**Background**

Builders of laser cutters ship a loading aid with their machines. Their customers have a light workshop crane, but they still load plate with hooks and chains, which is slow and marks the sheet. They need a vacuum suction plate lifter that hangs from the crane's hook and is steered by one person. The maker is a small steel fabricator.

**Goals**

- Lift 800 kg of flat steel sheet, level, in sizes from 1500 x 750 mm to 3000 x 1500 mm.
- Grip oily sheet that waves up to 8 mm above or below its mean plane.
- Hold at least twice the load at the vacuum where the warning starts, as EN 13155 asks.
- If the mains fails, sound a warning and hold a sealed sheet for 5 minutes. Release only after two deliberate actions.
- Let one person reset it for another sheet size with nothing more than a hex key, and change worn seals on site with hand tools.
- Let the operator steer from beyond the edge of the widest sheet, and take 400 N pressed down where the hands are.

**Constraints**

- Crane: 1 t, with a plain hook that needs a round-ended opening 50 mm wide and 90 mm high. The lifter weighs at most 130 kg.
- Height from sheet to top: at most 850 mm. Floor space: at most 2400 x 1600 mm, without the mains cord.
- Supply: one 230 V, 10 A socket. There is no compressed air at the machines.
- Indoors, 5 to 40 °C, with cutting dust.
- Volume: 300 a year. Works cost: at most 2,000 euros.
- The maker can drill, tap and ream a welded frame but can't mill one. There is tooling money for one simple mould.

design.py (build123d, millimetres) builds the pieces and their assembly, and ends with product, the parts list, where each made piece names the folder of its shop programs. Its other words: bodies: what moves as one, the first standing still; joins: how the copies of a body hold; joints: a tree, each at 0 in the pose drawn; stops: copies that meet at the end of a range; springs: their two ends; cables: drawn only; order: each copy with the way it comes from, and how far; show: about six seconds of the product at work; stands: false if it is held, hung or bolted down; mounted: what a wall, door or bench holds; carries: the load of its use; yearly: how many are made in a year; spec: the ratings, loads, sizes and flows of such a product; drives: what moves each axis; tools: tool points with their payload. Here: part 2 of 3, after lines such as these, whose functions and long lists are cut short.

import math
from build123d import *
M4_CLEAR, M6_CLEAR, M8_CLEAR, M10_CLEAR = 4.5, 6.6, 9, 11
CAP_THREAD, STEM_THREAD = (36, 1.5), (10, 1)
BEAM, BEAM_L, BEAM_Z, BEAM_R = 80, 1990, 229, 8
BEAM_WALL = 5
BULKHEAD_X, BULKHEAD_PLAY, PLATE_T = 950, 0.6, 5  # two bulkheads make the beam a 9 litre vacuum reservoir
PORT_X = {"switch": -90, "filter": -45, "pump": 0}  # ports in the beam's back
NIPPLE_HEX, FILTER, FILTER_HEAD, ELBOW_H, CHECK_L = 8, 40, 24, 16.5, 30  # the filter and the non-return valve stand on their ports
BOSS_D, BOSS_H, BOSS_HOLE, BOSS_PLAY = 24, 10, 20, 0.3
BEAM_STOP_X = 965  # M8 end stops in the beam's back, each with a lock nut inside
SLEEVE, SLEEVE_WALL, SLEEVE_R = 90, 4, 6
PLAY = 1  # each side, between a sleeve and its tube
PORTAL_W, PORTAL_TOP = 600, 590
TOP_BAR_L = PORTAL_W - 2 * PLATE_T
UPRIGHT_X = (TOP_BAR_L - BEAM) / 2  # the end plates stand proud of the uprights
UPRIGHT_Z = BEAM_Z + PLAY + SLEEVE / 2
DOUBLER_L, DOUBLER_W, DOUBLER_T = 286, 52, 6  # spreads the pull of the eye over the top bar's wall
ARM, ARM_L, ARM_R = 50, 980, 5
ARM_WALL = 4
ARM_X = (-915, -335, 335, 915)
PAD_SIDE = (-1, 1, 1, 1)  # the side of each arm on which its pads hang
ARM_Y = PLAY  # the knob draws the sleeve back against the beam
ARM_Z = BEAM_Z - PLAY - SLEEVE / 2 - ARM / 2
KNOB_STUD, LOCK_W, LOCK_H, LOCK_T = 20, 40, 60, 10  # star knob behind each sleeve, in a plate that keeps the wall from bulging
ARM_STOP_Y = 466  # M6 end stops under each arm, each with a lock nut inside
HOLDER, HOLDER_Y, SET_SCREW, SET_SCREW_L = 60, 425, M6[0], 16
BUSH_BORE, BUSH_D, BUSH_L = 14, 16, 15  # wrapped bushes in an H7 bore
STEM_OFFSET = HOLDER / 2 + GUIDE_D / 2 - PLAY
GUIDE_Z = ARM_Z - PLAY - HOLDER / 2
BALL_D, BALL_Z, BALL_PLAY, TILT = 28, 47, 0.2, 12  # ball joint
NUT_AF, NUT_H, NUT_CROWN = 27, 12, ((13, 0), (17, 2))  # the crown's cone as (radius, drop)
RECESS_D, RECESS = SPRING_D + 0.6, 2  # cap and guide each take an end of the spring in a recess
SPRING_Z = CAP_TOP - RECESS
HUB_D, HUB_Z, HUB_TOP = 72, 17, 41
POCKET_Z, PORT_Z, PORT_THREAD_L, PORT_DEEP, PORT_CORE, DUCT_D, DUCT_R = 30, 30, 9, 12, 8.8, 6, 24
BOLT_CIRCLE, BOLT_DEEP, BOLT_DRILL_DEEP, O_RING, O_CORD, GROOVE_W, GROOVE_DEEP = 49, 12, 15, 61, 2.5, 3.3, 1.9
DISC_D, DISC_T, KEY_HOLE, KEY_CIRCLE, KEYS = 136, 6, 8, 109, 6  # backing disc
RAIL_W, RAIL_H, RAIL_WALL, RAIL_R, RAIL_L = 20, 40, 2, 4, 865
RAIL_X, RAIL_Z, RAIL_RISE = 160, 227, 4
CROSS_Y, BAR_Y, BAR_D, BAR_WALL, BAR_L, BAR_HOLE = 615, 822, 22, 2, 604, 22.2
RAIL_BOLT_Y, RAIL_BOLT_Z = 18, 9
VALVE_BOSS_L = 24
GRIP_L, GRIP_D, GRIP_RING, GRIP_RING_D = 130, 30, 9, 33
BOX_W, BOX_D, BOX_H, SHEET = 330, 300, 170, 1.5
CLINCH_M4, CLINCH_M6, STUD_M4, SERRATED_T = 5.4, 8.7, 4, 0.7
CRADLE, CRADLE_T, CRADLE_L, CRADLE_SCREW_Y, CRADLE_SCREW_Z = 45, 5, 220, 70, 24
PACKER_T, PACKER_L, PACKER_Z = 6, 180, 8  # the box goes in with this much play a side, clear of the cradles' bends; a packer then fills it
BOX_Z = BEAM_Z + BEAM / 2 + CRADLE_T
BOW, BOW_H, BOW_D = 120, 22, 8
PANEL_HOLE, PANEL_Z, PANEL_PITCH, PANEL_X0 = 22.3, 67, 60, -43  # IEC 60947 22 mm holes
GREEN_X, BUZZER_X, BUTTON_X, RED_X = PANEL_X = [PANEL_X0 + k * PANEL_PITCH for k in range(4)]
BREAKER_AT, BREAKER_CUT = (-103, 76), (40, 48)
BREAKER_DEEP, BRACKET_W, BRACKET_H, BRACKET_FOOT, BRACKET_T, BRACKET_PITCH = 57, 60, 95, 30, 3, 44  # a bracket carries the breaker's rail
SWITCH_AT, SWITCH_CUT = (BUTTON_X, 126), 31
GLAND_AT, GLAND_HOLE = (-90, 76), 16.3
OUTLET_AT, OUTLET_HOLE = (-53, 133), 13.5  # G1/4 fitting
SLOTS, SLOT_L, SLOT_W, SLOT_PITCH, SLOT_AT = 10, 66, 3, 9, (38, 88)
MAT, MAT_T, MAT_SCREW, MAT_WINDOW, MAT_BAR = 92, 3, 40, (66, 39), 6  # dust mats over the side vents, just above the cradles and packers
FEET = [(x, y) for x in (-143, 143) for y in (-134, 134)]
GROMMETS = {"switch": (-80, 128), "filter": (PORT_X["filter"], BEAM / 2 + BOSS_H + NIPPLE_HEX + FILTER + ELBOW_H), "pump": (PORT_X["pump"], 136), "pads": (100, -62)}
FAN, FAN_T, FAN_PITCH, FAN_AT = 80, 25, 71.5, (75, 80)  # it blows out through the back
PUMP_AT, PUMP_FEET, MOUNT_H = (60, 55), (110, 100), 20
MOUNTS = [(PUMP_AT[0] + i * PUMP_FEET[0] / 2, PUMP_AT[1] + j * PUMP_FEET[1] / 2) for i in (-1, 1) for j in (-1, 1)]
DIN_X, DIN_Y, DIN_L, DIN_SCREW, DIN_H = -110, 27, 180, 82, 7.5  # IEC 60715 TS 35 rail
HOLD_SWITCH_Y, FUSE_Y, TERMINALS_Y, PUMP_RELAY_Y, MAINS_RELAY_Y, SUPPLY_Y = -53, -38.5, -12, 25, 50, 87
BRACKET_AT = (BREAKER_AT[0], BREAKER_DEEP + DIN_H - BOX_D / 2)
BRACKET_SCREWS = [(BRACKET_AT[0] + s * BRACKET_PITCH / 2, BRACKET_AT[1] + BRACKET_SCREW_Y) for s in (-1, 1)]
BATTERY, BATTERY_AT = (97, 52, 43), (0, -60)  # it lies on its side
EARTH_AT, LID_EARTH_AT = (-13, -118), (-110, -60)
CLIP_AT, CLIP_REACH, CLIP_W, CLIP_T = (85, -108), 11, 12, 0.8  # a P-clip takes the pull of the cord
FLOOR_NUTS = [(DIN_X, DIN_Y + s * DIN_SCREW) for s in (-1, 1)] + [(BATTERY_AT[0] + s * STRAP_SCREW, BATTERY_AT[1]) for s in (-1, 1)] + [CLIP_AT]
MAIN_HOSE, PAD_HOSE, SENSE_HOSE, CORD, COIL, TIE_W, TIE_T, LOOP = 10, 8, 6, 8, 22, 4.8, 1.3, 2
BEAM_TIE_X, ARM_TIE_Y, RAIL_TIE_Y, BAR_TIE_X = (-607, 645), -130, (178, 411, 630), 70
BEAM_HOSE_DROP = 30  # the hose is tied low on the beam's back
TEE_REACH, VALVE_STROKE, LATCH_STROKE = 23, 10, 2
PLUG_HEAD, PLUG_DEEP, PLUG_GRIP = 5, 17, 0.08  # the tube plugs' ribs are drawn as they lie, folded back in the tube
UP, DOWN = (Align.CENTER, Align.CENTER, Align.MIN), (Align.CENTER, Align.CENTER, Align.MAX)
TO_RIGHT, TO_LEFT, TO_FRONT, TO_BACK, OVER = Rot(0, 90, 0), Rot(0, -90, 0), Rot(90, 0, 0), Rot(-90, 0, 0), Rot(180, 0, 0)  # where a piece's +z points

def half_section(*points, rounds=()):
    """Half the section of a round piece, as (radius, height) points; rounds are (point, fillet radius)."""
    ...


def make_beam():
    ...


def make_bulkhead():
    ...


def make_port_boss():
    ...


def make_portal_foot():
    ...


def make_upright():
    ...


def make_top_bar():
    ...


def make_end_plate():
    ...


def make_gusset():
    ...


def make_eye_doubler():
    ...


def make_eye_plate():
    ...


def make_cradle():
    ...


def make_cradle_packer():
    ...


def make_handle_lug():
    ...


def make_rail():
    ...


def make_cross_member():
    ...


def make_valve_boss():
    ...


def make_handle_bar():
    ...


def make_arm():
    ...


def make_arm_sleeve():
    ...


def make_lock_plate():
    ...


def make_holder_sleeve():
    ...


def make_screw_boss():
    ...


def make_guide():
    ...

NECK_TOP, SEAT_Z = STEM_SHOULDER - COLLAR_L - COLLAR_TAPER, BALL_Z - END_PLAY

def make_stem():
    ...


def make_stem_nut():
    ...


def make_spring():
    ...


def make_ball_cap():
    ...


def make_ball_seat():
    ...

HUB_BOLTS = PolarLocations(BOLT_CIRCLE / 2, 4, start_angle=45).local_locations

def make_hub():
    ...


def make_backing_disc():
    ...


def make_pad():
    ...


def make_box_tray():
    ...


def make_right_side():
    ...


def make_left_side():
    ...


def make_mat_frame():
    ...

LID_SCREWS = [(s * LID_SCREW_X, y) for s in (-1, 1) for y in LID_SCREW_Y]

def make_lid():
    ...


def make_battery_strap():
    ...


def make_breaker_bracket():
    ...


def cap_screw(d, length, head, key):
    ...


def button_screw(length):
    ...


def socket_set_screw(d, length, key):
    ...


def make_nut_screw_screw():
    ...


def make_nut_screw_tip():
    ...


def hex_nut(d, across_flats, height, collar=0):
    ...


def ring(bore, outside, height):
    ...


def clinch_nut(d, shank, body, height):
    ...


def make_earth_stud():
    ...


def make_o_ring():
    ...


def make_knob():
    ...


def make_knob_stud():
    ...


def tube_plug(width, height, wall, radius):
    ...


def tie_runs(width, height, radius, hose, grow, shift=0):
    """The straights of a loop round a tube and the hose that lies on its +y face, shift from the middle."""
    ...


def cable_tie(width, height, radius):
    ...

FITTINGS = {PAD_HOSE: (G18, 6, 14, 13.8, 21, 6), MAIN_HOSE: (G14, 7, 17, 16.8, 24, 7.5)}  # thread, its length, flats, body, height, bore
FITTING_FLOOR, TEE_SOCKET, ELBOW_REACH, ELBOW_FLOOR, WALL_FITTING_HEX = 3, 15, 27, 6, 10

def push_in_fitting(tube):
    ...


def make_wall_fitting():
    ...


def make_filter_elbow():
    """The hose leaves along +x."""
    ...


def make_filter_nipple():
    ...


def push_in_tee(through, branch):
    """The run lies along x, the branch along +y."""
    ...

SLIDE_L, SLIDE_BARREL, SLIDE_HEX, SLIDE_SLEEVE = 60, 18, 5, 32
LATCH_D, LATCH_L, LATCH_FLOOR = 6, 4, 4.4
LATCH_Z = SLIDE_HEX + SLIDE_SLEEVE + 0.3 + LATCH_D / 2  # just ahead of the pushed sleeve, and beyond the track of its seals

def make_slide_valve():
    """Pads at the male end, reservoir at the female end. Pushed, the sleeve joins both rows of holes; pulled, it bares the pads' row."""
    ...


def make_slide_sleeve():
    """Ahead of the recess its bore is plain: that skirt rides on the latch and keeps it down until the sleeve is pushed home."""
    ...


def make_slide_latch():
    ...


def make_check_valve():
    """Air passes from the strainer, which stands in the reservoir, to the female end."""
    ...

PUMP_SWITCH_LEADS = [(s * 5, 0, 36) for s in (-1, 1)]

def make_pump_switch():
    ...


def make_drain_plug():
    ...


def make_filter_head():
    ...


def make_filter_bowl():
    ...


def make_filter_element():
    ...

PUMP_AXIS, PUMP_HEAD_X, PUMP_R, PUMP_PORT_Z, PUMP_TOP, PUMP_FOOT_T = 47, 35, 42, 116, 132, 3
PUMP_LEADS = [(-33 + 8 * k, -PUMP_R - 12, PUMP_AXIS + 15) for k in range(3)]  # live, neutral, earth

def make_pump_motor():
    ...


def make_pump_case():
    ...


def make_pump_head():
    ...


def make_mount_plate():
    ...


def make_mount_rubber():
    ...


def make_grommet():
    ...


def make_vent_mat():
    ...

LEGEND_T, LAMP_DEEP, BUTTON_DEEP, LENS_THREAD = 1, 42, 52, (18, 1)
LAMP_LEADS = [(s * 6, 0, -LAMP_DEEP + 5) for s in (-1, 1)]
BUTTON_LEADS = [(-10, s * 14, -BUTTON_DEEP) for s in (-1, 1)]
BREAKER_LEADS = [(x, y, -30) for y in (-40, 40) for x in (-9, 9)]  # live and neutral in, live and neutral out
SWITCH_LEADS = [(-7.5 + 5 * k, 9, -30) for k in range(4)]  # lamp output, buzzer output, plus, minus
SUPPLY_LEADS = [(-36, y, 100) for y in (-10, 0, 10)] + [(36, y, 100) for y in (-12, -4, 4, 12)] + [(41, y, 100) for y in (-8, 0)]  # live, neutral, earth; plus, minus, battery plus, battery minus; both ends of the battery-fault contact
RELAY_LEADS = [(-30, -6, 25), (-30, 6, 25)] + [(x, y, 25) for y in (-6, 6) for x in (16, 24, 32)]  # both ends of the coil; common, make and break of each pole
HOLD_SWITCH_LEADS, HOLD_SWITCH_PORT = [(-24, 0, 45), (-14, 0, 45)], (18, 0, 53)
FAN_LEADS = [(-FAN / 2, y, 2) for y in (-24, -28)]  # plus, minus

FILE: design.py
TERMINAL_LEADS = [[(x, 6.2 * (k - 3), 38) for x in (-25, -14, 14, 25)] for k in range(7)]  # live, neutral, earth, plus (two bridged), minus (two bridged)
FUSE_LEADS = [(x, 0, 45) for x in (22, -22)]  # from the battery, to the charger
BATTERY_LEADS = [(-38, BATTERY[1] / 2 + 5, z) for z in (9, 34)]  # minus, plus


def make_legend_holder():
    with BuildPart() as holder:
        with BuildSketch():
            Circle(15)
            Rectangle(30, 32, align=(Align.CENTER, Align.MAX))
            Circle(PANEL_HOLE / 2, mode=Mode.SUBTRACT)
        extrude(amount=LEGEND_T)
        with Locations((0, -24, LEGEND_T)):
            Box(30, 16, 1.5, align=UP)
            Box(26, 11, 1.5, align=UP, mode=Mode.SUBTRACT)
    return holder.part


def make_legend():
    with BuildPart() as legend:
        with Locations((0, -24, LEGEND_T)):
            Box(26, 11, 1, align=UP)
    return legend.part


def make_lamp_body():
    with BuildPart() as body:
        Cylinder(14.5, 3, align=UP)
        Cylinder(11, LAMP_DEEP, align=DOWN)
        with Locations((-12, 0, -LAMP_DEEP), (12, 0, -LAMP_DEEP)):
            Box(22, 13.6, 9, align=UP, mode=Mode.SUBTRACT)
        with Locations(*LAMP_LEADS):
            Cylinder(3.25, 4, align=UP)
        with Locations((0, 0, 3)):
            Hole(LENS_THREAD[0] / 2, 6)
    return body.part


def make_lens():
    with BuildPart() as lens:
        with Locations((0, 0, 3)):
            Cylinder(13.5, 9, align=UP)
        fillet(lens.edges().group_by(Axis.Z)[-1], 3.6)
        with Locations((0, 0, 3)):
            Cylinder(LENS_THREAD[0] / 2, 5, align=DOWN)
    return lens.part


def make_panel_nut():
    with BuildPart() as nut:
        with BuildSketch():
            Circle(14.5)
            with PolarLocations(15, 12):
                Circle(1.5, mode=Mode.SUBTRACT)
            Circle(11, mode=Mode.SUBTRACT)
        extrude(amount=-5)
    return nut.part


def make_button_barrel():
    with BuildPart() as barrel:
        Cylinder(14.75, 11, align=UP)
        chamfer(barrel.edges().group_by(Axis.Z)[-1], 2.2)
        Cylinder(11, 18, align=DOWN)
        with Locations((0, 0, 1.2)):
            Cylinder(11.4, 20, align=UP, mode=Mode.SUBTRACT)
    return barrel.part


def make_button():
    with BuildPart() as button:
        with Locations((0, 0, 5.2)):
            Cylinder(11.25, 5.8, align=UP)
        fillet(button.edges().group_by(Axis.Z)[-1], 0.8)
    return button.part


def make_contact_block():
    with BuildPart() as block:
        with BuildSketch(Plane.XY.offset(-14)):
            RectangleRounded(30, 40, 2)
        extrude(amount=-10)
        with Locations((0, 0, -14)):
            Hole(11.05, 4)
        with Locations((-10, 0, -BUTTON_DEEP)):
            Box(9.6, 38, BUTTON_DEEP - 24, align=UP)
        with Locations(*BUTTON_LEADS):
            Cylinder(1.5, 4, align=UP, mode=Mode.SUBTRACT)
    return block.part


def snap_frame(outside, cut, inside):
    """A bezel that snaps into a panel cut-out."""
    with BuildPart() as frame:
        with BuildSketch():
            RectangleRounded(*outside, 1.5)
        extrude(amount=3)
        Box(cut[0] - 0.4, cut[1] - 0.4, 9, align=DOWN)
        with BuildSketch(Plane.XZ):
            for s in (-1, 1):
                Polygon((s * (cut[0] / 2 - 0.2), -SHEET), (s * (cut[0] / 2 + 0.5), -SHEET), (s * (cut[0] / 2 - 0.2), -7), align=None)
        extrude(amount=6, both=True)
        Box(*inside, 20, mode=Mode.SUBTRACT)
    return frame.part


def make_breaker():
    with BuildPart() as breaker:
        with Locations((0, 0, 2)):
            Box(36, 45, 11, align=DOWN)
        with Locations((0, 0, -9)):
            Box(36, 80, BREAKER_DEEP - 9, align=DOWN)
        extrude(rail_hooks(Plane((0, 0, -BREAKER_DEEP), x_dir=(0, 1, 0), z_dir=(1, 0, 0))), amount=18, both=True)
        with Locations(*[Pos(lead) * (TO_BACK if lead[1] > 0 else TO_FRONT) for lead in BREAKER_LEADS]):
            Hole(2.5, 8)
    return breaker.part


def make_breaker_toggle():
    with BuildPart() as toggle:
        with Locations((0, -4, 2)):
            with GridLocations(18, 0, 2, 1):
                Box(11, 20, 5, align=UP)
        with Locations((0, 1, 5)):
            Box(34, 8, 6, align=UP)
        fillet(toggle.faces().sort_by(Axis.Z)[-1].edges(), 1.5)
    return toggle.part


def make_vacuum_switch():
    with BuildPart() as switch:
        with Locations((0, 0, 4)):
            Box(28, 28, 34, align=DOWN)
            Box(22, 20, 1, align=DOWN, mode=Mode.SUBTRACT)
        with Locations((0, -5, -30)):
            Cylinder(6, 12, align=DOWN)
        with Locations(Pos(0, -5, -42) * OVER):
            Hole(SENSE_HOSE / 2 + 0.1, 12)
        with Locations(*SWITCH_LEADS):
            Cylinder(1, 4, align=UP, mode=Mode.SUBTRACT)
    return switch.part


def make_switch_display():
    with BuildPart() as display:
        with Locations((0, 0, 4)):
            Box(22, 20, 1, align=DOWN)
        with Locations((0, -7, 4)), GridLocations(7, 0, 3, 1):
            Box(5, 3, 0.6, align=UP)  # keys
    return display.part


GLAND_D = 16  # entry thread, major diameter
GLAND_TL = 6  # length of the entry thread
GLAND_S = 18  # spanner size of body and dome nut
GLAND_H = 21  # height above the panel, tightened
GLAND_HEX = 5.0  # height of the body's hexagon
GLAND_NECK = 15.1  # neck inside the dome nut
GLAND_SEAL = 12.2  # outside of the seal
GLAND_CMAX = 9  # thickest cable
GLAND_NS = 19  # spanner size of the locknut
GLAND_NT = 2.8  # thickness of the locknut
GLAND_PANEL = 2  # panel between hexagon and locknut, as drawn


def gland_helper(s, z, h):
    with BuildPart() as hexagon:
        with Locations((0, 0, z)):
            Cylinder(0.578 * s, h, align=(Align.CENTER, Align.CENTER, Align.MIN))
        chamfer(hexagon.faces().sort_by(Axis.Z)[-1].edges(), 0.05 * s)
        with BuildSketch(Plane.XY.offset(z)):
            RegularPolygon(s / 2, 6, major_radius=False)
        extrude(amount=h, mode=Mode.INTERSECT)
    return hexagon.part


def make_gland_body():
    r, top = GLAND_D / 2, 0.66 * GLAND_H
    with BuildPart() as body:
        add(gland_helper(GLAND_S, 0, GLAND_HEX))
        with BuildSketch(Plane.XZ):  # entry thread below, neck for the dome nut above
            Polygon((0, -GLAND_TL), (r - 0.7, -GLAND_TL), (r, 0.7 - GLAND_TL), (r, 0.5), (GLAND_NECK / 2, 0.5), (GLAND_NECK / 2, top), (0, top), align=None)
        revolve(axis=Axis.Z)
        with BuildSketch(Plane.XZ):  # cable bore, and the pocket of the seal
            Polygon((0, -GLAND_TL - 1), (GLAND_CMAX / 2 + 0.4, -GLAND_TL - 1), (GLAND_CMAX / 2 + 0.4, GLAND_HEX), (GLAND_SEAL / 2, GLAND_HEX), (GLAND_SEAL / 2, top + 1), (0, top + 1), align=None)
        revolve(axis=Axis.Z, mode=Mode.SUBTRACT)
    return body.part


def make_gland_seal():
    with BuildPart() as seal:
        with BuildSketch(Plane.XZ):
            Polygon((GLAND_CMAX / 2, GLAND_HEX), (GLAND_SEAL / 2 - 0.05, GLAND_HEX), (GLAND_SEAL / 2 - 0.05, 0.7 * GLAND_H), (GLAND_CMAX / 2 + 0.6, 0.93 * GLAND_H), (GLAND_CMAX / 2, 0.93 * GLAND_H), align=None)
        revolve(axis=Axis.Z)
    return seal.part


def make_gland_dome_nut():
    low, mouth = GLAND_HEX + 1, GLAND_CMAX / 2 + 0.7
    with BuildPart() as nut:
        add(gland_helper(GLAND_S, low, 0.64 * GLAND_H - low))
        with BuildSketch(Plane.XZ):  # the rounded dome
            with BuildLine():
                Polyline((0, low), (0.48 * GLAND_S, low), (0.48 * GLAND_S, 0.7 * GLAND_H))
                RadiusArc((0.48 * GLAND_S, 0.7 * GLAND_H), (mouth + 0.5, GLAND_H), -0.42 * GLAND_S)
                Polyline((mouth + 0.5, GLAND_H), (0, GLAND_H), (0, low))
            make_face()
        revolve(axis=Axis.Z)
        with BuildSketch(Plane.XZ):  # thread, then the cone that squeezes the seal
            Polygon((0, low - 1), (GLAND_NECK / 2 + 0.05, low - 1), (GLAND_NECK / 2 + 0.05, 0.67 * GLAND_H), (GLAND_SEAL / 2, 0.7 * GLAND_H + 0.1), (mouth, 0.93 * GLAND_H), (mouth, GLAND_H + 1), (0, GLAND_H + 1), align=None)
        revolve(axis=Axis.Z, mode=Mode.SUBTRACT)
    return nut.part


def make_gland_locknut():
    with BuildPart() as nut:
        add(gland_helper(GLAND_NS, GLAND_PANEL, GLAND_NT), rotation=(180, 0, 0))
        Cylinder(GLAND_D / 2 + 0.05, 4 * GLAND_H, mode=Mode.SUBTRACT)
    return nut.part


def make_cord_clip():
    outer = CORD / 2 + CLIP_T
    with BuildPart() as clip:
        with BuildSketch(Plane.YZ):
            with Locations((CLIP_REACH, 0)):
                Rectangle(CLIP_REACH + CLIP_W / 2, 2 * CLIP_T, align=(Align.MAX, Align.MIN))
            with Locations((CLIP_REACH, outer)):
                Circle(outer)
                Circle(CORD / 2, mode=Mode.SUBTRACT)
        extrude(amount=CLIP_W / 2, both=True)
        Hole(M4_CLEAR / 2)
    return clip.part


def make_mains_plug():
    with BuildPart() as plug:
        with BuildSketch():
            RectangleRounded(40, 36, 10)
        extrude(amount=34)
        with BuildSketch(Plane.XY.offset(34)):
            RectangleRounded(40, 36, 10)
        with BuildSketch(Plane.XY.offset(55)):
            RectangleRounded(18, 18, 7)
        loft()
        with Locations((0, 0, 55)):
            Hole(4, 12)
    return plug.part


def make_mains_pins():
    with BuildPart() as pins:  # GB 1002, 10 A
        with Locations(Pos(0, 10.3, 0), Pos(-6.85, -4, 0) * Rot(0, 0, -30), Pos(6.85, -4, 0) * Rot(0, 0, 30)):
            Box(1.5, 6.4, 18, align=DOWN)
        Cylinder(13, 1, align=DOWN)
    return pins.part


def din_rail(length, screw_pitch):
    with BuildPart() as rail:
        with BuildSketch(Plane.XZ):
            Polygon((0, 0), (13.5, 0), (13.5, DIN_H - 1), (17.5, DIN_H - 1), (17.5, DIN_H), (12.5, DIN_H), (12.5, 1), (0, 1), align=None)
            mirror(about=Plane.YZ)
        extrude(amount=length / 2, both=True)
        with GridLocations(0, screw_pitch, 1, 2):
            Hole(M4_CLEAR / 2)
    return rail.part


def rail_hooks(plane):
    """They snap under the lips of a TS 35 rail."""
    with BuildSketch(plane) as hooks:
        for s in (-1, 1):
            Polygon(*[(s * x, z) for x, z in ((17.5, 0), (17.5, -1), (16.9, -1), (17.7, -4), (19.5, -4), (19.5, 0))][::s], align=None)
    return hooks.sketch


def din_module(length, width, height, leads):
    """A case for the rail, with terminals on top."""
    with BuildPart() as case:
        Box(length, width, height, align=UP)
        chamfer(case.edges().filter_by(Axis.Y).group_by(Axis.Z)[-1], 2)
        extrude(rail_hooks(Plane.XZ), amount=width / 2, both=True)
        with Locations(*leads):
            Hole(1.5, 6)
    return case.part


def make_hold_switch():
    case = din_module(62, 18, HOLD_SWITCH_LEADS[0][2], HOLD_SWITCH_LEADS)
    with BuildPart() as switch:
        add(case)
        with Locations(HOLD_SWITCH_PORT):
            Cylinder(6, 10, align=DOWN)
            Hole(SENSE_HOSE / 2 + 0.1, 12)
    return switch.part


def make_fan_frame():
    """The air leaves through z = 0."""
    with BuildPart() as frame:
        with BuildSketch(Plane.XY, Plane.XY.offset(FAN_T - 4)):
            RectangleRounded(FAN, FAN, 3.5)
            with GridLocations(FAN_PITCH, FAN_PITCH, 2, 2):
                Circle(2.15, mode=Mode.SUBTRACT)
        extrude(amount=4)
        Cylinder(FAN / 2 - 0.2, FAN_T, align=UP)
        Hole(38.2)
        with BuildSketch():  # the motor's base and its struts
            Circle(17.5)
            Rectangle(FAN - 2, 4)
            Rectangle(4, FAN - 2)
        extrude(amount=3)
        with Locations(*[Pos(lead) * TO_LEFT for lead in FAN_LEADS]):
            Hole(1, 4)
    return frame.part


def make_fan_rotor():
    with BuildPart() as rotor:
        with Locations((0, 0, 14)):
            Cylinder(17.5, 21)
            with PolarLocations(26, 7):
                Box(20, 20, 1.2, rotation=(55, 0, 0))
    return rotor.part


def make_relay():
    with BuildPart() as relay:
        with Locations((-4, 0, 25)):
            Box(28, 21.5, 35, align=UP)
        fillet(relay.edges().group_by(Axis.Z)[-1], 1.5)
    return relay.part


def make_battery():
    with BuildPart() as battery:
        Box(*BATTERY, align=UP)
        fillet(battery.edges().filter_by(Axis.Z) + battery.edges().group_by(Axis.Z)[-1], 2)
        with Locations(*[Pos(lead) * TO_BACK for lead in BATTERY_LEADS]):
            Box(4.8, 3, 5, align=DOWN)
    return battery.part


def make_ring_terminal():
    with BuildPart() as terminal:
        with BuildSketch():
            Circle(4)
            Rectangle(9, 4, align=(Align.MIN, Align.CENTER))
            Circle(2.15, mode=Mode.SUBTRACT)
        extrude(amount=0.8)
        with Locations(Pos(18, 0, 2.2) * TO_RIGHT):
            Cylinder(2.2, 11, align=DOWN)
            Hole(1.4, 8)
    return terminal.part


def make_bow_handle():
    with BuildPart() as bow:
        with BuildLine(Plane.XZ):
            FilletPolyline((-BOW / 2, 0), (-BOW / 2, BOW_H - BOW_D / 2), (BOW / 2, BOW_H - BOW_D / 2), (BOW / 2, 0), radius=6)
        with BuildSketch(Plane.XY.offset(0)):
            with Locations((-BOW / 2, 0)):
                Circle(BOW_D / 2)
        sweep()
        with GridLocations(BOW, 0, 2, 1):
            Cylinder(2, 9, align=UP, mode=Mode.SUBTRACT)
    return bow.part


def make_box_foot():
    with BuildPart() as foot:
        revolve(half_section((2.15, 0), (10, 0), (8.6, -9), (7.6, -10), (4.5, -10), (4.5, -2.8), (5.3, -2.8), (5.3, -1.8), (2.15, -1.8)), axis=Axis.Z)
    return foot.part


def make_grip():
    with BuildPart() as grip:
        Cylinder(GRIP_D / 2, GRIP_L - 2 * GRIP_RING, align=UP)
        Hole(BAR_D / 2)
    return grip.part


def make_grip_ring():
    with BuildPart() as collar:
        Cylinder(GRIP_RING_D / 2, GRIP_RING, align=UP)
        chamfer(collar.edges().filter_by(GeomType.CIRCLE), 1)
        with Locations(Pos(0, 14.5, GRIP_RING / 2) * TO_RIGHT):
            Cylinder(3, 14)  # clamp screw
        Hole(BAR_D / 2)
        Box(1, GRIP_RING_D, GRIP_RING, align=(Align.CENTER, Align.MIN, Align.MIN), mode=Mode.SUBTRACT)
    return collar.part


def make_grip_plug():
    with BuildPart() as plug:
        Cylinder(13, 3, align=UP)
        fillet(plug.edges().group_by(Axis.Z)[-1], 1.5)
        Cylinder(BAR_D / 2 - BAR_WALL + PLUG_GRIP / 2, 14, align=DOWN)
    return plug.part


# ---------------------------------------------------------------- places
BEAM_AT, BOX_AT = Pos(0, 0, BEAM_Z), Pos(0, 0, BOX_Z)
HANDS = (Rot(0, 0, 180), Rot(0, 0, 0))  # left, right
ARMS = [Pos(x, ARM_Y, ARM_Z) for x in ARM_X]
SLEEVES = [Pos(x, ARM_Y, BEAM_Z - PLAY) for x in ARM_X]
KNOBS = [Pos(x, BEAM / 2 + KNOB_STUD, BEAM_Z - PLAY) * TO_BACK for x in ARM_X]
STATIONS = [(arm, end) for arm in range(4) for end in (-1, 1)]  # each pad's arm, and front or back
HOLDERS = [Pos(ARM_X[arm], ARM_Y + end * HOLDER_Y, 0) * HANDS[PAD_SIDE[arm] > 0] for arm, end in STATIONS]
STEMS = [holder * Pos(STEM_OFFSET, 0, 0) for holder in HOLDERS]
PADS = [Pos(stem.position) * Rot(0, 0, -90 * end) for stem, (_, end) in zip(STEMS, STATIONS)]  # the port faces the beam
PAD_FITTINGS = [pad * Pos(HUB_D / 2, 0, PORT_Z) * TO_RIGHT for pad in PADS]
STEM_NUTS = [Pos(stem.position) * Pos(0, 0, GUIDE_Z + HOLDER) for stem in STEMS]
NUT_SCREWS = [nut * Pos(0, STEM_THREAD[0] / 2, NUT_H / 2) * TO_BACK for nut in STEM_NUTS]
BEAM_STOPS = [BEAM_AT * Pos(s * BEAM_STOP_X, BEAM / 2, 0) * TO_BACK for s in (-1, 1)]
ARM_STOPS = [ARMS[arm] * Pos(0, end * ARM_STOP_Y, -ARM / 2) * OVER for arm, end in STATIONS]
SET_SCREWS = [holder * Pos(-ARM / 2 - SET_SCREW_L, 0, ARM_Z - PLAY) * TO_LEFT for holder in HOLDERS]
PORTS = {name: BEAM_AT * Pos(x, BEAM / 2 + BOSS_H, 0) * TO_BACK for name, x in PORT_X.items()}
CHECK_OUT = PORTS["pump"] * Pos(0, 0, CHECK_L)
FILTER_AT = Pos((PORTS["filter"] * Pos(0, 0, NIPPLE_HEX + FILTER / 2)).position) * Rot(0, 0, -90)  # its outlet faces the reservoir
FILTER_IN, FILTER_OUT = FILTER_AT * Pos(-FILTER / 2, 0, 0) * TO_LEFT, FILTER_AT * Pos(FILTER / 2, 0, 0) * TO_RIGHT
DRAIN = BEAM_AT * Pos(0, 0, -BEAM / 2 - BOSS_H) * OVER

HANDLE = Pos(0, -BEAM / 2, RAIL_Z) * Rot(-RAIL_RISE, 0, 0)
RAILS = [HANDLE * Pos(s * RAIL_X, 0, 0) for s in (-1, 1)]
RAIL_BOLTS = [HANDLE * Pos(s * RAIL_X, -RAIL_BOLT_Y, z) * Rot(0, 90 * s, 0) for s in (-1, 1) for z in (-RAIL_BOLT_Z, RAIL_BOLT_Z)]
GRIPS = [HANDLE * Pos(s * (BAR_L / 2 - GRIP_L), -BAR_Y, 0) * Rot(0, 90 * s, 0) for s in (-1, 1)]
SLIDE = HANDLE * Pos(0, -CROSS_Y - VALVE_BOSS_L / 2, 0) * TO_FRONT
SLIDE_IN, SLIDE_OUT = SLIDE * Pos(0, 0, SLIDE_L), HANDLE * Pos(0, -CROSS_Y + VALVE_BOSS_L / 2, 0) * TO_BACK
LATCH = SLIDE * Pos(0, -LATCH_FLOOR - LATCH_STROKE, LATCH_Z) * TO_FRONT

FLOOR, LID = BOX_AT * Pos(0, 0, SHEET), BOX_AT * Pos(0, 0, BOX_H)
LEGENDS = [BOX_AT * Pos(x, -BOX_D / 2, PANEL_Z) * TO_FRONT for x in PANEL_X]
GREEN, BUZZER, BUTTON, RED = [legend * Pos(0, 0, LEGEND_T) for legend in LEGENDS]
BEHIND = Pos(0, 0, -LEGEND_T - SHEET)
BREAKER, SWITCH = [BOX_AT * Pos(x, -BOX_D / 2, z) * TO_FRONT for x, z in (BREAKER_AT, SWITCH_AT)]
GLAND, CLIP = BOX_AT * Pos(BOX_W / 2, *GLAND_AT) * TO_RIGHT, FLOOR * Pos(*CLIP_AT, 0)
OUTLET = BOX_AT * Pos(BOX_W / 2, *OUTLET_AT) * TO_RIGHT
OUTLET_INSIDE = OUTLET * Pos(0, 0, -SHEET) * OVER
BREAKER_RAIL = BREAKER * Pos(0, 0, -BREAKER_DEEP - DIN_H)
FAN_PLACE = BOX_AT * Pos(FAN_AT[0], BOX_D / 2 - SHEET, FAN_AT[1]) * TO_FRONT
FAN_BOLTS = [FAN_PLACE * Pos(i * FAN_PITCH / 2, j * FAN_PITCH / 2, 0) for i in (-1, 1) for j in (-1, 1)]
PUMP = FLOOR * Pos(*PUMP_AT, MOUNT_H)
PUMP_IN = PUMP * Pos(PUMP_HEAD_X - PUMP_R, 0, PUMP_PORT_Z) * TO_LEFT
HOLD_SWITCH, FUSE, TERMINALS, PUMP_RELAY, MAINS_RELAY, SUPPLY = [FLOOR * Pos(DIN_X, y, DIN_H) for y in (HOLD_SWITCH_Y, FUSE_Y, TERMINALS_Y, PUMP_RELAY_Y, MAINS_RELAY_Y, SUPPLY_Y)]
CELL = FLOOR * Pos(*BATTERY_AT, 0)
STUDS = [FLOOR * Pos(*EARTH_AT, 0), LID * Pos(*LID_EARTH_AT, 0) * OVER]
EARTHS = [STUDS[0] * Pos(0, 0, 0.8) * Rot(0, 0, -10), STUDS[0] * Pos(0, 0, 1.6) * Rot(0, 0, 140), STUDS[1] * Pos(0, 0, 0.8)]
CRADLE_SCREWS = [BOX_AT * hand * Pos(BOX_W / 2, y, CRADLE_SCREW_Z) * TO_RIGHT for hand in HANDS for y in (-CRADLE_SCREW_Y, CRADLE_SCREW_Y)]
VENTS = [BOX_AT * hand * Pos(BOX_W / 2, *SLOT_AT) * Rot(0, 0, 90) * TO_FRONT for hand in HANDS]
VENT_SCREWS = [vent * Pos(s * MAT_SCREW, 0, 0) for vent in VENTS for s in (-1, 1)]
MAIN_FITTINGS = [CHECK_OUT, PUMP_IN, OUTLET, SLIDE_IN, SLIDE_OUT]
MAINS_PLUG = Pos(-180, 400, 18) * Rot(0, 0, 90) * TO_FRONT

MAIN_TEE = Pos(135, -250, 128) * Rot(0, 0, 190)
SIDE_TEES = [Pos(-150, -160, 130), Pos(422, -160, 110) * Rot(0, 20, 0)]
SENSE_TEE, SWITCH_TEE = Pos(-55, -192, 135) * Rot(0, 0, -20), Pos(*GROMMETS["pads"], 335) * Rot(0, 0, 90) * TO_LEFT
ARM_TEES = [Pos(x, y, z) * Rot(0, 0, turn) for x, y, z, turn in ((-860, -15, 118, -90), (-300, -15, 112, -90), (318, 10, 105, -90), (900, 0, 108, 90))]
BEAM_TIES = [BEAM_AT * Pos(x, 0, 0) * TO_RIGHT for x in BEAM_TIE_X]
ARM_TIES = [arm * Pos(0, ARM_TIE_Y, 0) * TO_BACK for arm in ARMS[:3]]
RAIL_TIES = [RAILS[1] * Pos(0, -y, 0) * TO_FRONT for y in RAIL_TIE_Y]
BAR_TIE = HANDLE * Pos(BAR_TIE_X, -BAR_Y, 0) * Rot(0, 0, 90) * TO_FRONT

if __name__ == "__main__":
    boss, foot, upright, end_plate, gusset, cradle, lug, bulkhead = make_port_boss(), make_portal_foot(), make_upright(), make_end_plate(), make_gusset(), make_cradle(), make_handle_lug(), make_bulkhead()
    rail, arm, arm_sleeve, holder_sleeve, guide = make_rail(), make_arm(), make_arm_sleeve(), make_holder_sleeve(), make_guide()
    stem, stem_nut, spring, cap, seat, hub, disc, pad = make_stem(), make_stem_nut(), make_spring(), make_ball_cap(), make_ball_seat(), make_hub(), make_backing_disc(), make_pad()
    beam_plug, arm_plug, rail_plug = tube_plug(BEAM, BEAM, BEAM_WALL, BEAM_R), tube_plug(ARM, ARM, ARM_WALL, ARM_R), tube_plug(RAIL_W, RAIL_H, RAIL_WALL, RAIL_R)
    beam_stop, arm_stop, rail_bolt = cap_screw(8, 16, 13, 6), cap_screw(6, 12, 10, 5), button_screw(30)
    set_screw, nut_screw, nut_screw_tip, fan_screw, packer = socket_set_screw(SET_SCREW, SET_SCREW_L, 3), make_nut_screw_screw(), make_nut_screw_tip(), cap_screw(4, 12, 7, 3), make_cradle_packer()
    pad_screw, cradle_screw, mount_screw, box_screw = button_screw(16), button_screw(20), button_screw(8), cap_screw(4, 8, 7, 3)
    lock_plate, screw_boss, serrated_washer, earth_stud, washer_m4 = make_lock_plate(), make_screw_boss(), ring(6.4, 11, SERRATED_T), make_earth_stud(), ring(4.3, 9, 0.8)
    lock_nut_m4, lock_nut_m6, lock_nut_m8 = hex_nut(4, 7, 3.2, 1.8), hex_nut(6, 10, 5.2, 1.8), hex_nut(8, 13, 6.8, 2.4)
    nut_m4, nut_m6, washer_m6 = clinch_nut(4, CLINCH_M4, 7.9, 2), clinch_nut(6, CLINCH_M6, 11, 4), ring(6.4, 12, 1.6)
    knob, knob_stud, bush, o_ring = make_knob(), make_knob_stud(), ring(BUSH_BORE, BUSH_D, BUSH_L), make_o_ring()
    pad_fitting, main_fitting, tee, grommet = push_in_fitting(PAD_HOSE), push_in_fitting(MAIN_HOSE), push_in_tee(PAD_HOSE, PAD_HOSE), make_grommet()
    grip, grip_ring, grip_plug, box_foot, foot_washer = make_grip(), make_grip_ring(), make_grip_plug(), make_box_foot(), ring(4.3, 10.6, 1)
    legend_holder, legend, lamp, lens, panel_nut = make_legend_holder(), make_legend(), make_lamp_body(), make_lens(), make_panel_nut()
    mount_plate, mount_rubber, relay, relay_socket, ring_terminal = make_mount_plate(), make_mount_rubber(), make_relay(), din_module(72, 23, 25, RELAY_LEADS), make_ring_terminal()
    rail_tie = cable_tie(RAIL_W, RAIL_H, RAIL_R)
    vent_mat, mat_frame = make_vent_mat(), make_mat_frame()
    assembly = Compound(children=[
        BEAM_AT * make_beam(),  # Beam-1
        *[BEAM_AT * hand * Pos(BULKHEAD_X - PLATE_T, 0, -BULKHEAD_PLAY / 2) * TO_RIGHT * bulkhead for hand in HANDS],  # Bulkhead
        *[port * Pos(0, 0, -BOSS_H) * boss for port in (*PORTS.values(), DRAIN)],  # Port boss
        *[BEAM_AT * hand * Pos(UPRIGHT_X, 0, PLAY) * foot for hand in HANDS],  # Portal foot
        *[Pos(s * UPRIGHT_X, 0, UPRIGHT_Z) * upright for s in (-1, 1)],  # Upright
        Pos(0, 0, PORTAL_TOP - BEAM / 2) * make_top_bar(),  # Top bar-1
        *[hand * Pos(TOP_BAR_L / 2, 0, PORTAL_TOP - BEAM / 2) * TO_RIGHT * end_plate for hand in HANDS],  # End plate
        *[hand * Pos(BEAM / 2 - UPRIGHT_X, 0, PORTAL_TOP - BEAM) * TO_FRONT * gusset for hand in reversed(HANDS)],  # Gusset
        Pos(0, 0, PORTAL_TOP) * make_eye_doubler(),  # Eye doubler-1
        Pos(0, 0, PORTAL_TOP + DOUBLER_T) * TO_FRONT * make_eye_plate(),  # Eye plate-1
        *[BOX_AT * hand * Pos(-BOX_W / 2 - PACKER_T - CRADLE_T, 0, -CRADLE_T) * cradle for hand in reversed(HANDS)],  # Cradle
        *[place * Rot(0, 0, -90) * TO_FRONT * lug for place in RAILS],  # Handle lug
        *[BEAM_AT * hand * Pos(BEAM_L / 2, 0, 0) * TO_RIGHT * beam_plug for hand in HANDS],  # Beam plug
        *[place * beam_stop for place in BEAM_STOPS],  # Beam stop
        *[place * OVER * Pos(0, 0, BEAM_WALL) * lock_nut_m8 for place in BEAM_STOPS],  # Beam stop nut
        DRAIN * ring(13.5, 18, 1.5),  # Drain seal-1
        DRAIN * Pos(0, 0, 1.5) * make_drain_plug(),  # Drain plug-1

        *[place * rail for place in RAILS],  # Rail
        HANDLE * Pos(0, -CROSS_Y, 0) * make_cross_member(),  # Cross member-1
        HANDLE * Pos(0, -CROSS_Y, 0) * TO_FRONT * make_valve_boss(),  # Valve boss-1
        HANDLE * Pos(0, -BAR_Y, 0) * make_handle_bar(),  # Handle bar-1
        *[place * Pos(0, -RAIL_L, 0) * TO_FRONT * rail_plug for place in RAILS],  # Rail plug
        *[place * Pos(0, 0, RAIL_W / 2) * rail_bolt for place in RAIL_BOLTS],  # Rail bolt
        *[place * OVER * Pos(0, 0, RAIL_W / 2) * lock_nut_m6 for place in RAIL_BOLTS],  # Rail nut
        *[place * Pos(0, 0, GRIP_RING) * grip for place in GRIPS],  # Grip
        *[place * Pos(0, 0, z) * grip_ring for place in GRIPS for z in (0, GRIP_L - GRIP_RING)],  # Grip ring
        *[place * Pos(0, 0, GRIP_L) * grip_plug for place in GRIPS],  # Grip plug
        SLIDE * make_slide_valve(),  # Slide valve-1
        SLIDE * Pos(0, 0, SLIDE_HEX) * make_slide_sleeve(),  # Slide valve sleeve-1
        LATCH * make_slide_latch(),  # Slide valve latch-1

        *[place * arm for place in ARMS],  # Arm
        *[place * arm_sleeve for place in SLEEVES],  # Arm sleeve
        *[place * TO_BACK * Pos(0, 0, SLEEVE / 2) * lock_plate for place in SLEEVES],  # Lock plate
        *[place * knob for place in KNOBS],  # Knob
        *[place * knob_stud for place in KNOBS],  # Knob stud
        *[ARMS[k] * Pos(0, end * ARM_L / 2, 0) * Rot(-90 * end, 0, 0) * arm_plug for k, end in STATIONS],  # Arm plug
        *[place * arm_stop for place in ARM_STOPS],  # Arm stop
        *[place * OVER * Pos(0, 0, ARM_WALL) * lock_nut_m6 for place in ARM_STOPS],  # Arm stop nut
        *[place * Pos(-PLAY, 0, ARM_Z - PLAY) * holder_sleeve for place in HOLDERS],  # Holder sleeve
        *[place * Pos(0, 0, 2 * PLAY - SET_SCREW_L) * screw_boss for place in SET_SCREWS],  # Screw boss
        *[place * set_screw for place in SET_SCREWS],  # Set screw
        *[place * Pos(0, 0, GUIDE_Z) * guide for place in STEMS],  # Guide
        *[place * Pos(0, 0, GUIDE_Z + z) * bush for place in STEMS for z in (RECESS, HOLDER - BUSH_L)],  # Bush
        *[place * Pos(0, 0, BALL_Z) * stem for place in STEMS],  # Stem
        *[place * stem_nut for place in STEM_NUTS],  # Stem nut
        *[place * nut_screw for place in NUT_SCREWS],  # Nut screw
        *[place * nut_screw_tip for place in NUT_SCREWS],  # Nut screw tip
        *[place * Pos(0, 0, SPRING_Z) * spring for place in STEMS],  # Spring
        *[place * Pos(0, 0, BALL_Z) * cap for place in PADS],  # Ball cap
        *[place * Pos(0, 0, SEAT_Z) * seat for place in PADS],  # Ball seat
        *[place * Pos(0, 0, HUB_Z) * hub for place in PADS],  # Hub
        *[place * Pos(0, 0, HUB_Z + GROOVE_DEEP / 2) * o_ring for place in PADS],  # O-ring
        *[place * disc for place in PADS],  # Backing disc
        *[place * pad for place in PADS],  # Pad
        *[place * bolt * Pos(0, 0, HUB_Z - DISC_T) * OVER * pad_screw for place in PADS for bolt in HUB_BOLTS],  # Pad screw
        *[place * pad_fitting for place in PAD_FITTINGS],  # Pad fitting

        BOX_AT * make_box_tray(),  # Box tray-1
        BOX_AT * Pos(BOX_W / 2, 0, 0) * make_right_side(),  # Right side-1
        BOX_AT * HANDS[0] * Pos(BOX_W / 2, 0, 0) * make_left_side(),  # Left side-1
        LID * make_lid(),  # Lid-1
        LID * Pos(0, 0, SHEET) * make_bow_handle(),  # Lid handle-1
        *[LID * Pos(x, y, -SHEET) * OVER * nut_m4 for x, y in LID_SCREWS],  # Clinch nut M4
        *[FLOOR * Pos(x, y, 0) * nut_m4 for x, y in FEET],  # Clinch nut M4
        *[BOX_AT * Pos(x, y, 0) * OVER * nut_m4 for x, y in FLOOR_NUTS],  # Clinch nut M4
        *[place * OVER * Pos(0, 0, SHEET) * nut_m4 for place in VENT_SCREWS],  # Clinch nut M4
        *[place * OVER * Pos(0, 0, SHEET) * nut_m6 for place in CRADLE_SCREWS],  # Clinch nut M6
        *[LID * Pos(x, y, SHEET) * box_screw for x, y in LID_SCREWS],  # Box screw
        *[BOX_AT * Pos(x, y, -2.8) * OVER * box_screw for x, y in FEET],  # Box screw
        *[FLOOR * Pos(x, y, z) * box_screw for (x, y), z in zip(FLOOR_NUTS, (1, 1, SHEET, SHEET, 2 * CLIP_T))],  # Box screw
        *[LID * Pos(s * BOW / 2, 0, 0) * OVER * box_screw for s in (-1, 1)],  # Box screw
        *[BOX_AT * Pos(x, y, 0) * OVER * box_screw for x, y in BRACKET_SCREWS],  # Box screw
        *[BREAKER_RAIL * Pos(s * BRACKET_PITCH / 2, 0, 1) * box_screw for s in (-1, 1)],  # Box screw
        *[place * Pos(0, 0, MAT_T + SHEET) * box_screw for place in VENT_SCREWS],  # Box screw
        *[place * vent_mat for place in VENTS],  # Vent mat
        *[place * Pos(0, 0, MAT_T) * mat_frame for place in VENTS],  # Mat frame
        *[BOX_AT * hand * Pos(BOX_W / 2, 0, 0) * Rot(0, 0, 90) * TO_FRONT * packer for hand in HANDS],  # Cradle packer
        *[place * Pos(0, 0, PACKER_T + CRADLE_T) * serrated_washer for place in CRADLE_SCREWS],  # Serrated washer
        *[place * Pos(0, 0, PACKER_T + CRADLE_T + SERRATED_T) * cradle_screw for place in CRADLE_SCREWS],  # Cradle screw
        *[BOX_AT * Pos(x, y, 0) * box_foot for x, y in FEET],  # Box foot
        *[BOX_AT * Pos(x, y, -2.8) * foot_washer for x, y in FEET],  # Foot washer
        *[FLOOR * Pos(x, y, 0) * grommet for x, y in GROMMETS.values()],  # Grommet

        *[FLOOR * Pos(x, y, 0) * mount_rubber for x, y in MOUNTS],  # Pump mount

        *[FLOOR * Pos(x, y, 0) * end * mount_plate for x, y in MOUNTS for end in (Pos(), Pos(0, 0, MOUNT_H) * OVER)],  # Mount plate
        *[BOX_AT * Pos(x, y, -1.6) * washer_m6 for x, y in MOUNTS],  # Mount washer
        *[BOX_AT * Pos(x, y, -1.6) * OVER * mount_screw for x, y in MOUNTS],  # Mount screw
        *[FLOOR * Pos(x, y, MOUNT_H + PUMP_FOOT_T) * mount_screw for x, y in MOUNTS],  # Mount screw
        PUMP * make_pump_case(),  # Pump crankcase-1
        PUMP * make_pump_motor(),  # Pump motor-1
        PUMP * Pos(PUMP_HEAD_X, 0, 0) * make_pump_head(),  # Pump head-1
        FAN_PLACE * make_fan_frame(),  # Fan frame-1
        FAN_PLACE * make_fan_rotor(),  # Fan rotor-1
        *[place * OVER * Pos(0, 0, SHEET) * fan_screw for place in FAN_BOLTS],  # Fan screw
        *[place * Pos(0, 0, 4) * lock_nut_m4 for place in FAN_BOLTS],  # Fan nut
        PORTS["pump"] * make_check_valve(),  # Non-return valve-1
        PORTS["switch"] * make_pump_switch(),  # Pump switch-1
        PORTS["filter"] * make_filter_nipple(),  # Filter nipple-1
        FILTER_IN * make_filter_elbow(),  # Filter elbow-1
        FILTER_AT * make_filter_head(),  # Filter head-1
        FILTER_AT * Pos(0, 0, -FILTER_HEAD / 2) * make_filter_bowl(),  # Filter bowl-1
        FILTER_AT * Pos(0, 0, -FILTER_HEAD / 2 - 38) * make_filter_element(),  # Filter element-1
        *[place * main_fitting for place in MAIN_FITTINGS],  # Main fitting
        OUTLET_INSIDE * make_wall_fitting(),  # Wall fitting-1
        MAIN_TEE * push_in_tee(PAD_HOSE, MAIN_HOSE),  # Main tee-1
        SENSE_TEE * push_in_tee(PAD_HOSE, SENSE_HOSE),  # Sense tee-1
        SWITCH_TEE * push_in_tee(SENSE_HOSE, SENSE_HOSE),  # Switch tee-1
        *[place * tee for place in ARM_TEES + SIDE_TEES],  # Tee
        *[place * rail_tie for place in RAIL_TIES],  # Rail tie
        BAR_TIE * cable_tie(BAR_D, BAR_D, BAR_D / 2),  # Bar tie-1

        *[place * legend_holder for place in LEGENDS],  # Legend holder
        *[place * legend for place in LEGENDS],  # Legend
        *[place * lamp for place in (GREEN, RED)],  # Lamp
        *[place * BEHIND * panel_nut for place in (GREEN, RED)],  # Lamp nut
        GREEN * lens,  # Green lens-1
        RED * lens,  # Red lens-1
        BUZZER * lamp,  # Buzzer-1
        BUZZER * lens,  # Buzzer cap-1
        BUZZER * BEHIND * panel_nut,  # Buzzer nut-1
        BUTTON * make_button_barrel(),  # Button barrel-1
        BUTTON * make_button(),  # Button-1
        BUTTON * BEHIND * panel_nut,  # Button nut-1
        BUTTON * make_contact_block(),  # Contact block-1
        BREAKER * snap_frame((46, 54), BREAKER_CUT, (36, 45)),  # Breaker frame-1
        BREAKER * make_breaker(),  # Breaker-1
        BREAKER * make_breaker_toggle(),  # Breaker toggle-1
        FLOOR * Pos(*BRACKET_AT, 0) * make_breaker_bracket(),  # Breaker bracket-1
        BREAKER_RAIL * Rot(0, 0, 90) * din_rail(BRACKET_W, BRACKET_PITCH),  # Breaker rail-1
        SWITCH * snap_frame((35, 35), (SWITCH_CUT, SWITCH_CUT), (28, 28)),  # Switch frame-1
        SWITCH * make_vacuum_switch(),  # Vacuum switch-1
        SWITCH * make_switch_display(),  # Switch display-1
        GLAND * make_gland_body(),  # Cord gland-1
        GLAND * make_gland_seal(),  # Gland seal-1
        GLAND * make_gland_dome_nut(),  # Gland cap-1
        GLAND * Pos(0, 0, GLAND_PANEL - SHEET) * make_gland_locknut(),  # Gland nut-1
        CLIP * make_cord_clip(),  # Cord clip-1
        MAINS_PLUG * make_mains_plug(),  # Mains plug-1
        MAINS_PLUG * make_mains_pins(),  # Mains plug pins-1
        FLOOR * Pos(DIN_X, DIN_Y, 0) * din_rail(DIN_L, 2 * DIN_SCREW),  # DIN rail-1
        HOLD_SWITCH * make_hold_switch(),  # Hold switch-1
        FUSE * din_module(62, 8, 45, FUSE_LEADS),  # Battery fuse-1
        TERMINALS * din_module(62, 44, 38, [lead for block in TERMINAL_LEADS for lead in block]),  # Terminal row-1
        PUMP_RELAY * relay_socket,  # Relay socket-1
        PUMP_RELAY * relay,  # Relay-1
        MAINS_RELAY * relay_socket,  # Mains relay socket-1
        MAINS_RELAY * relay,  # Mains relay-1
        SUPPLY * din_module(90, 40, 100, SUPPLY_LEADS),  # Power supply-1
        CELL * make_battery(),  # Battery-1
        CELL * make_battery_strap(),  # Battery strap-1
        *[place * Pos(0, 0, -SHEET) * earth_stud for place in STUDS],  # Earth stud
        *[place * washer_m4 for place in STUDS],  # Earth washer
        *[place * ring_terminal for place in EARTHS],  # Ring terminal
        *[place * Pos(0, 0, 0.8) * lock_nut_m4 for place in EARTHS[1:]],  # Earth nut
    ])


# ---------------------------------------------------------------- hoses and wires
def mouth(place, at=(0, 0, 0), way=(0, 0, 1), body="frame"):
    """A point on a placed piece, and the way in which a hose or wire leaves it."""
    point = (place * Pos(at)).position
    return body, point, ((place * Pos(Vector(at) + way)).position - point).normalized()


def run(d, finish, first, *stops):
    """From one mouth to another, through points (x, y, z), (body, point) or (body, point, way)."""
    *middle, last = stops
    middle = [stop if isinstance(stop[0], str) else (first[0], stop) for stop in middle]
    points = [first[1], *[Vector(stop[1]) for stop in middle], last[1]]
    ways = [Vector(stop[2]) if len(stop) > 2 else (b - a).normalized() + (c - b).normalized() for stop, a, b, c in zip(middle, points, points[1:], points[2:])]
    through = zip([first[0], *[stop[0] for stop in middle], last[0]], points, [first[2], *ways, -last[2]])
    return {"d": d, "finish": finish, "through": [[body, [round(v, 2) for v in point], [round(v, 3) for v in way.normalized()]] for body, point, way in through]}


def hose(d, first, *stops):
    """Its ends are pushed home in their sockets, each given by its floor and its rim."""
    *middle, (floor, (body, rim, way)) = stops
    return run(d, "#d9d6d0 plastic", *first, *middle, (body, rim, -way), floor)


def fitting_mouth(place, tube, body="frame"):
    return mouth(place, (0, 0, FITTING_FLOOR), body=body), mouth(place, (0, 0, FITTINGS[tube][4]), body=body)


def tee_mouth(place, way, body="frame"):
    return mouth(place, Vector(way) * (TEE_REACH - TEE_SOCKET), way, body), mouth(place, Vector(way) * TEE_REACH, way, body)


def wire(colour, first, last, *over, d=2):
    """Leaves both terminals straight, and arches between them."""
    return run(d, f"{colour} plastic", first, (first[0], first[1] + first[2] * 6, first[2]), *over, (last[0], last[1] + last[2] * 6, -last[2]), last)


def arch(colour, first, last, rise=22):
    middle = (first[1] + last[1]) / 2
    return wire(colour, first, last, (middle.X, middle.Y, max(first[1].Z, last[1].Z) + rise))


def pad_hose(k):
    index, end = STATIONS[k]
    body, x, tee_at = f"arm {index + 1}", ARM_X[index], ARM_TEES[index]
    start = fitting_mouth(PAD_FITTINGS[k], PAD_HOSE, f"pad {k + 1}")
    finish = min((tee_mouth(tee_at, (s, 0, 0), body) for s in (-1, 1)), key=lambda socket: -end * socket[1][1].Y)
    start_x, finish_x = start[0][1].X, finish[0][1].X
    under = ARM_Z - (ARM + PAD_HOSE) / 2
    if end < 0 and index < len(ARM_TIES):
        return hose(PAD_HOSE, start, (body, ((x + start_x) / 2, -255, 82)), *[(body, (x, ARM_Y + ARM_TIE_Y + y, under), (0, 1, 0)) for y in (-25, 5)], finish)
    return hose(PAD_HOSE, start, (body, ((finish_x + start_x) / 2, end * 190, 52)), finish)


def tied_to_beam(k):
    return [("frame", (BEAM_TIE_X[k] + (2 * k - 1) * x, (BEAM + PAD_HOSE) / 2, BEAM_Z - BEAM_HOSE_DROP), (2 * k - 1, 0, 0)) for x in (-5, 5)]


def through_floor(name, way, beside=0):
    """Straight through a grommet, upward (1) or downward (-1)."""
    x, y = GROMMETS[name]
    return [("frame", (x + beside, y, BOX_Z + z), (0, 0, way)) for z in (-8, 12)[::way]]


RIGHTWARD, LEFTWARD, BRANCH, BACKWARD = (1, 0, 0), (-1, 0, 0), (0, 1, 0), (0, 0, -1)
ON_RAIL = [mouth(RAILS[1], (0, -y, (RAIL_H + MAIN_HOSE) / 2), (0, -1, 0)) for y in RAIL_TIE_Y]
hoses = [
    # reservoir side: non-return valve to the pump, and filter to the fitting in the box's right side
    hose(MAIN_HOSE, fitting_mouth(CHECK_OUT, MAIN_HOSE), *through_floor("pump", 1), ("frame", (-2, 135, 350), (-0.1, -0.05, 1)), ("frame", (-28, 100, 406), (-0.2, -0.9, 0.3)), fitting_mouth(PUMP_IN, MAIN_HOSE)),
    hose(MAIN_HOSE, [mouth(FILTER_IN, (x, 0, ELBOW_H), RIGHTWARD) for x in (ELBOW_FLOOR, ELBOW_REACH)], *through_floor("filter", 1), ("frame", (-48, 113, 355), (-0.05, -0.05, 1)),
         ("frame", (-50, 55, 425), (0, -1, 0.1)), ("frame", (-48, 15, 425), (0.1, -1, -0.05)), ("frame", (30, -53, 412), RIGHTWARD), fitting_mouth(OUTLET_INSIDE * Pos(0, 0, WALL_FITTING_HEX), MAIN_HOSE)),
    # from there to the slide valve, along the right rail
    hose(MAIN_HOSE, fitting_mouth(OUTLET, MAIN_HOSE), ("frame", (260, -68, 338), (0, -0.15, -1)), (218, -98, 272), *ON_RAIL,
         mouth(HANDLE, (135, -750, 25), (-0.35, -1, 0)), mouth(HANDLE, (BAR_TIE_X, -BAR_Y, (BAR_D + MAIN_HOSE) / 2), LEFTWARD), fitting_mouth(SLIDE_IN, MAIN_HOSE)),
    # pad side: slide valve to the main tee, then to the side tees, the arm tees and the pads
    hose(MAIN_HOSE, fitting_mouth(SLIDE_OUT, MAIN_HOSE), (70, -545, 228), (178, -470, 132), tee_mouth(MAIN_TEE, BRANCH)),
    hose(PAD_HOSE, tee_mouth(MAIN_TEE, RIGHTWARD), tee_mouth(SENSE_TEE, RIGHTWARD)),
    hose(PAD_HOSE, tee_mouth(SENSE_TEE, LEFTWARD), tee_mouth(SIDE_TEES[0], RIGHTWARD)),
    hose(PAD_HOSE, tee_mouth(MAIN_TEE, LEFTWARD), (265, -150, 122), (340, -132, 116), tee_mouth(SIDE_TEES[1], LEFTWARD)),
    # the vacuum switch and the hold switch read the pad side, behind filter, feed hoses and slide valve
    hose(SENSE_HOSE, tee_mouth(SENSE_TEE, BRANCH), (-10, -115, 155), (70, -72, 205), *through_floor("pads", 1), tee_mouth(SWITCH_TEE, LEFTWARD)),
    hose(SENSE_HOSE, tee_mouth(SWITCH_TEE, RIGHTWARD), [mouth(SWITCH, (0, -5, z), BACKWARD) for z in (-30, -42)]),
    hose(SENSE_HOSE, tee_mouth(SWITCH_TEE, BRANCH), ("frame", (10, -60, 340), (-1, 0, 0.2)), ("frame", (-66, -54, 364), LEFTWARD), [mouth(HOLD_SWITCH * Pos(HOLD_SWITCH_PORT), (0, 0, z)) for z in (-12, 0)]),
    # the inner arms' hoses hang in loops, long enough for the arms' whole travel
    hose(PAD_HOSE, tee_mouth(SIDE_TEES[0], BRANCH), (-75, 0, 105), (-65, 135, 75), (-160, 175, 70), (-200, 65, 95), tee_mouth(ARM_TEES[1], BRANCH, "arm 2")),
    hose(PAD_HOSE, tee_mouth(SIDE_TEES[1], BRANCH), (490, -20, 115), (490, 85, 112), (420, 85, 108), tee_mouth(ARM_TEES[2], BRANCH, "arm 3")),
    hose(PAD_HOSE, tee_mouth(SIDE_TEES[0], LEFTWARD), (-340, -110, 92), (-490, 35, 125), *tied_to_beam(0), ("arm 1", (-720, 44, 125)), tee_mouth(ARM_TEES[0], BRANCH, "arm 1")),
    hose(PAD_HOSE, tee_mouth(SIDE_TEES[1], RIGHTWARD), (490, -110, 80), (550, 35, 135), *tied_to_beam(1), ("arm 4", (770, 44, 150)), tee_mouth(ARM_TEES[3], BRANCH, "arm 4")),
    *[pad_hose(k) for k in range(8)],
]


def tie_loop(place, body, tube, radius, shift=0):
    points = [mouth(place, point, (end - start).normalized(), body) for start, end in tie_runs(tube, tube, radius, PAD_HOSE, LOOP / 2, shift) for point in (start, end)]
    return run(LOOP, "white nylon", *points, (body, points[0][1], -points[0][2]))


# The ties on beam and arms are shifted along by hand when an arm or holder is set. They are listed with the cables, as plain loops
loops = [tie_loop(place, "frame", BEAM, BEAM_R, BEAM_HOSE_DROP) for place in BEAM_TIES] + [tie_loop(place, f"arm {n}", ARM, ARM_R) for n, place in enumerate(ARM_TIES, 1)]

SHEATH_END = CLIP * Pos(-50, CLIP_REACH, 18)  # where the cord is stripped, clear of the floor
clipped = [mouth(SHEATH_END, way=RIGHTWARD), *[mouth(CLIP, (s * CLIP_W / 2, CLIP_REACH, CORD / 2 + CLIP_T), RIGHTWARD) for s in (-1, 1)]]
cores = [mouth(SHEATH_END, (0, y, z), LEFTWARD) for y, z in ((1.5, -1), (0, 1.5), (-1.5, -1))]  # live, neutral, earth
fuse = [mouth(FUSE, lead) for lead in FUSE_LEADS]
breaker = [mouth(BREAKER, lead, (0, lead[1], 0)) for lead in BREAKER_LEADS]
switch = [mouth(SWITCH, lead, BACKWARD) for lead in SWITCH_LEADS]
button = [mouth(BUTTON, lead, BACKWARD) for lead in BUTTON_LEADS]
green, buzzer, red = [[mouth(place, lead, BACKWARD) for lead in LAMP_LEADS] for place in (GREEN, BUZZER, RED)]
supply = [mouth(SUPPLY, lead) for lead in SUPPLY_LEADS]
k1, k2 = [[mouth(place, lead) for lead in RELAY_LEADS] for place in (PUMP_RELAY, MAINS_RELAY)]
live, neutral, earth, *rows = [[mouth(TERMINALS, lead) for lead in block] for block in TERMINAL_LEADS]
plus, minus = rows[0] + rows[1], rows[2] + rows[3]
hold = [mouth(HOLD_SWITCH, lead) for lead in HOLD_SWITCH_LEADS]
pump_switch = [mouth(PORTS["switch"], lead) for lead in PUMP_SWITCH_LEADS]
fan = [mouth(FAN_PLACE, lead, LEFTWARD) for lead in FAN_LEADS]
motor = [mouth(PUMP, lead, (0, -1, 0)) for lead in PUMP_LEADS]
battery = [mouth(CELL, lead, BRANCH) for lead in BATTERY_LEADS]
stud = [mouth(place, (18, 0, 2.2), RIGHTWARD) for place in EARTHS]
coil = [("frame", Vector(at), Vector(way)) for at, way in (((208, -62, 284), (-0.6, 0.8, 0)), ((193, 10, 290), BRANCH), ((192, 85, 215), (0, 0, -1)), ((196, 85, 95), (0, 0, -1)),
                                                            ((150, 105, 22), (-1, 0.4, 0)), ((105, 125, 110), (-0.2, 0.3, 0.9)))]
wires = [
    run(CORD, "black rubber", *clipped, ("frame", (122, -94, 316), (0, 0, 1)), mouth(GLAND, (0, 0, -GLAND_TL)), mouth(GLAND, (0, 0, 2 * GLAND_H)), ("frame", (243, -92, 318), (0, 0, -1)), *coil, (65, 185, 135), (10, 290, 55), (-55, 390, 16), mouth(MAINS_PLUG, (0, 0, 43))),
    run(COIL, "black rubber", *coil[:-1], (*coil[-1][:2], -coil[-1][2])),  # the cord's spiral hangs over the beam, drawn as its envelope
    wire("brown", cores[0], breaker[0], (-40, -95, 291), (-100, -112, 288), d=2.6),
    wire("blue", cores[1], breaker[1], (-40, -99, 295), (-82, -116, 291), d=2.6),
    wire("green", cores[2], stud[0], (18, -110, 298), (45, -122, 298), (45, -136, 288), (24, -128, 281), d=2.6),
    wire("green", stud[1], earth[3], (-60, -88, 300), (-70, -45, 345), d=2.6),
    wire("green", stud[2], earth[1], ("frame", (5, -55, 436), RIGHTWARD), ("frame", (5, -5, 436), LEFTWARD), ("frame", (-90, -12, 434), LEFTWARD), d=2.6),  # long enough to lay the lid aside
    wire("brown", breaker[2], live[0], (-120, -95, 412), (-135, -45, 375), d=2.6),
    wire("blue", breaker[3], neutral[1], (-105, -95, 412), (-124, -40, 375), d=2.6),
    wire("brown", live[1], supply[0], (-132, -20, 380), (-142, 45, 412)),
    wire("blue", neutral[0], supply[1], (-142, -15, 380), (-150, 50, 418)),
    wire("green", earth[0], supply[2], (-148, -5, 380), (-156, 55, 424)),
    arch("brown", live[2], k1[2], 36),
    wire("brown", k1[3], motor[0], (-62, 0, 345), (7, -25, 348), d=2.6),
    wire("blue", neutral[3], motor[1], (-65, -27, 350), (12, -32, 352), d=2.6),
    wire("green", earth[2], motor[2], (-70, -22, 356), (17, -40, 356), d=2.6),
    wire("red", battery[1], fuse[0], (-54, -16, 335), (-78, -36, 360)),
    wire("red", fuse[1], supply[5], (-128, -25, 420), (-88, 72, 416)),
    wire("black", supply[6], battery[0], (-52, 82, 402), (-44, 30, 320)),
    wire("brown", live[3], k2[0], (-95, -15, 362), (-132, 30, 362)),
    wire("blue", neutral[2], k2[1], (-104, -8, 368), (-134, 44, 368)),
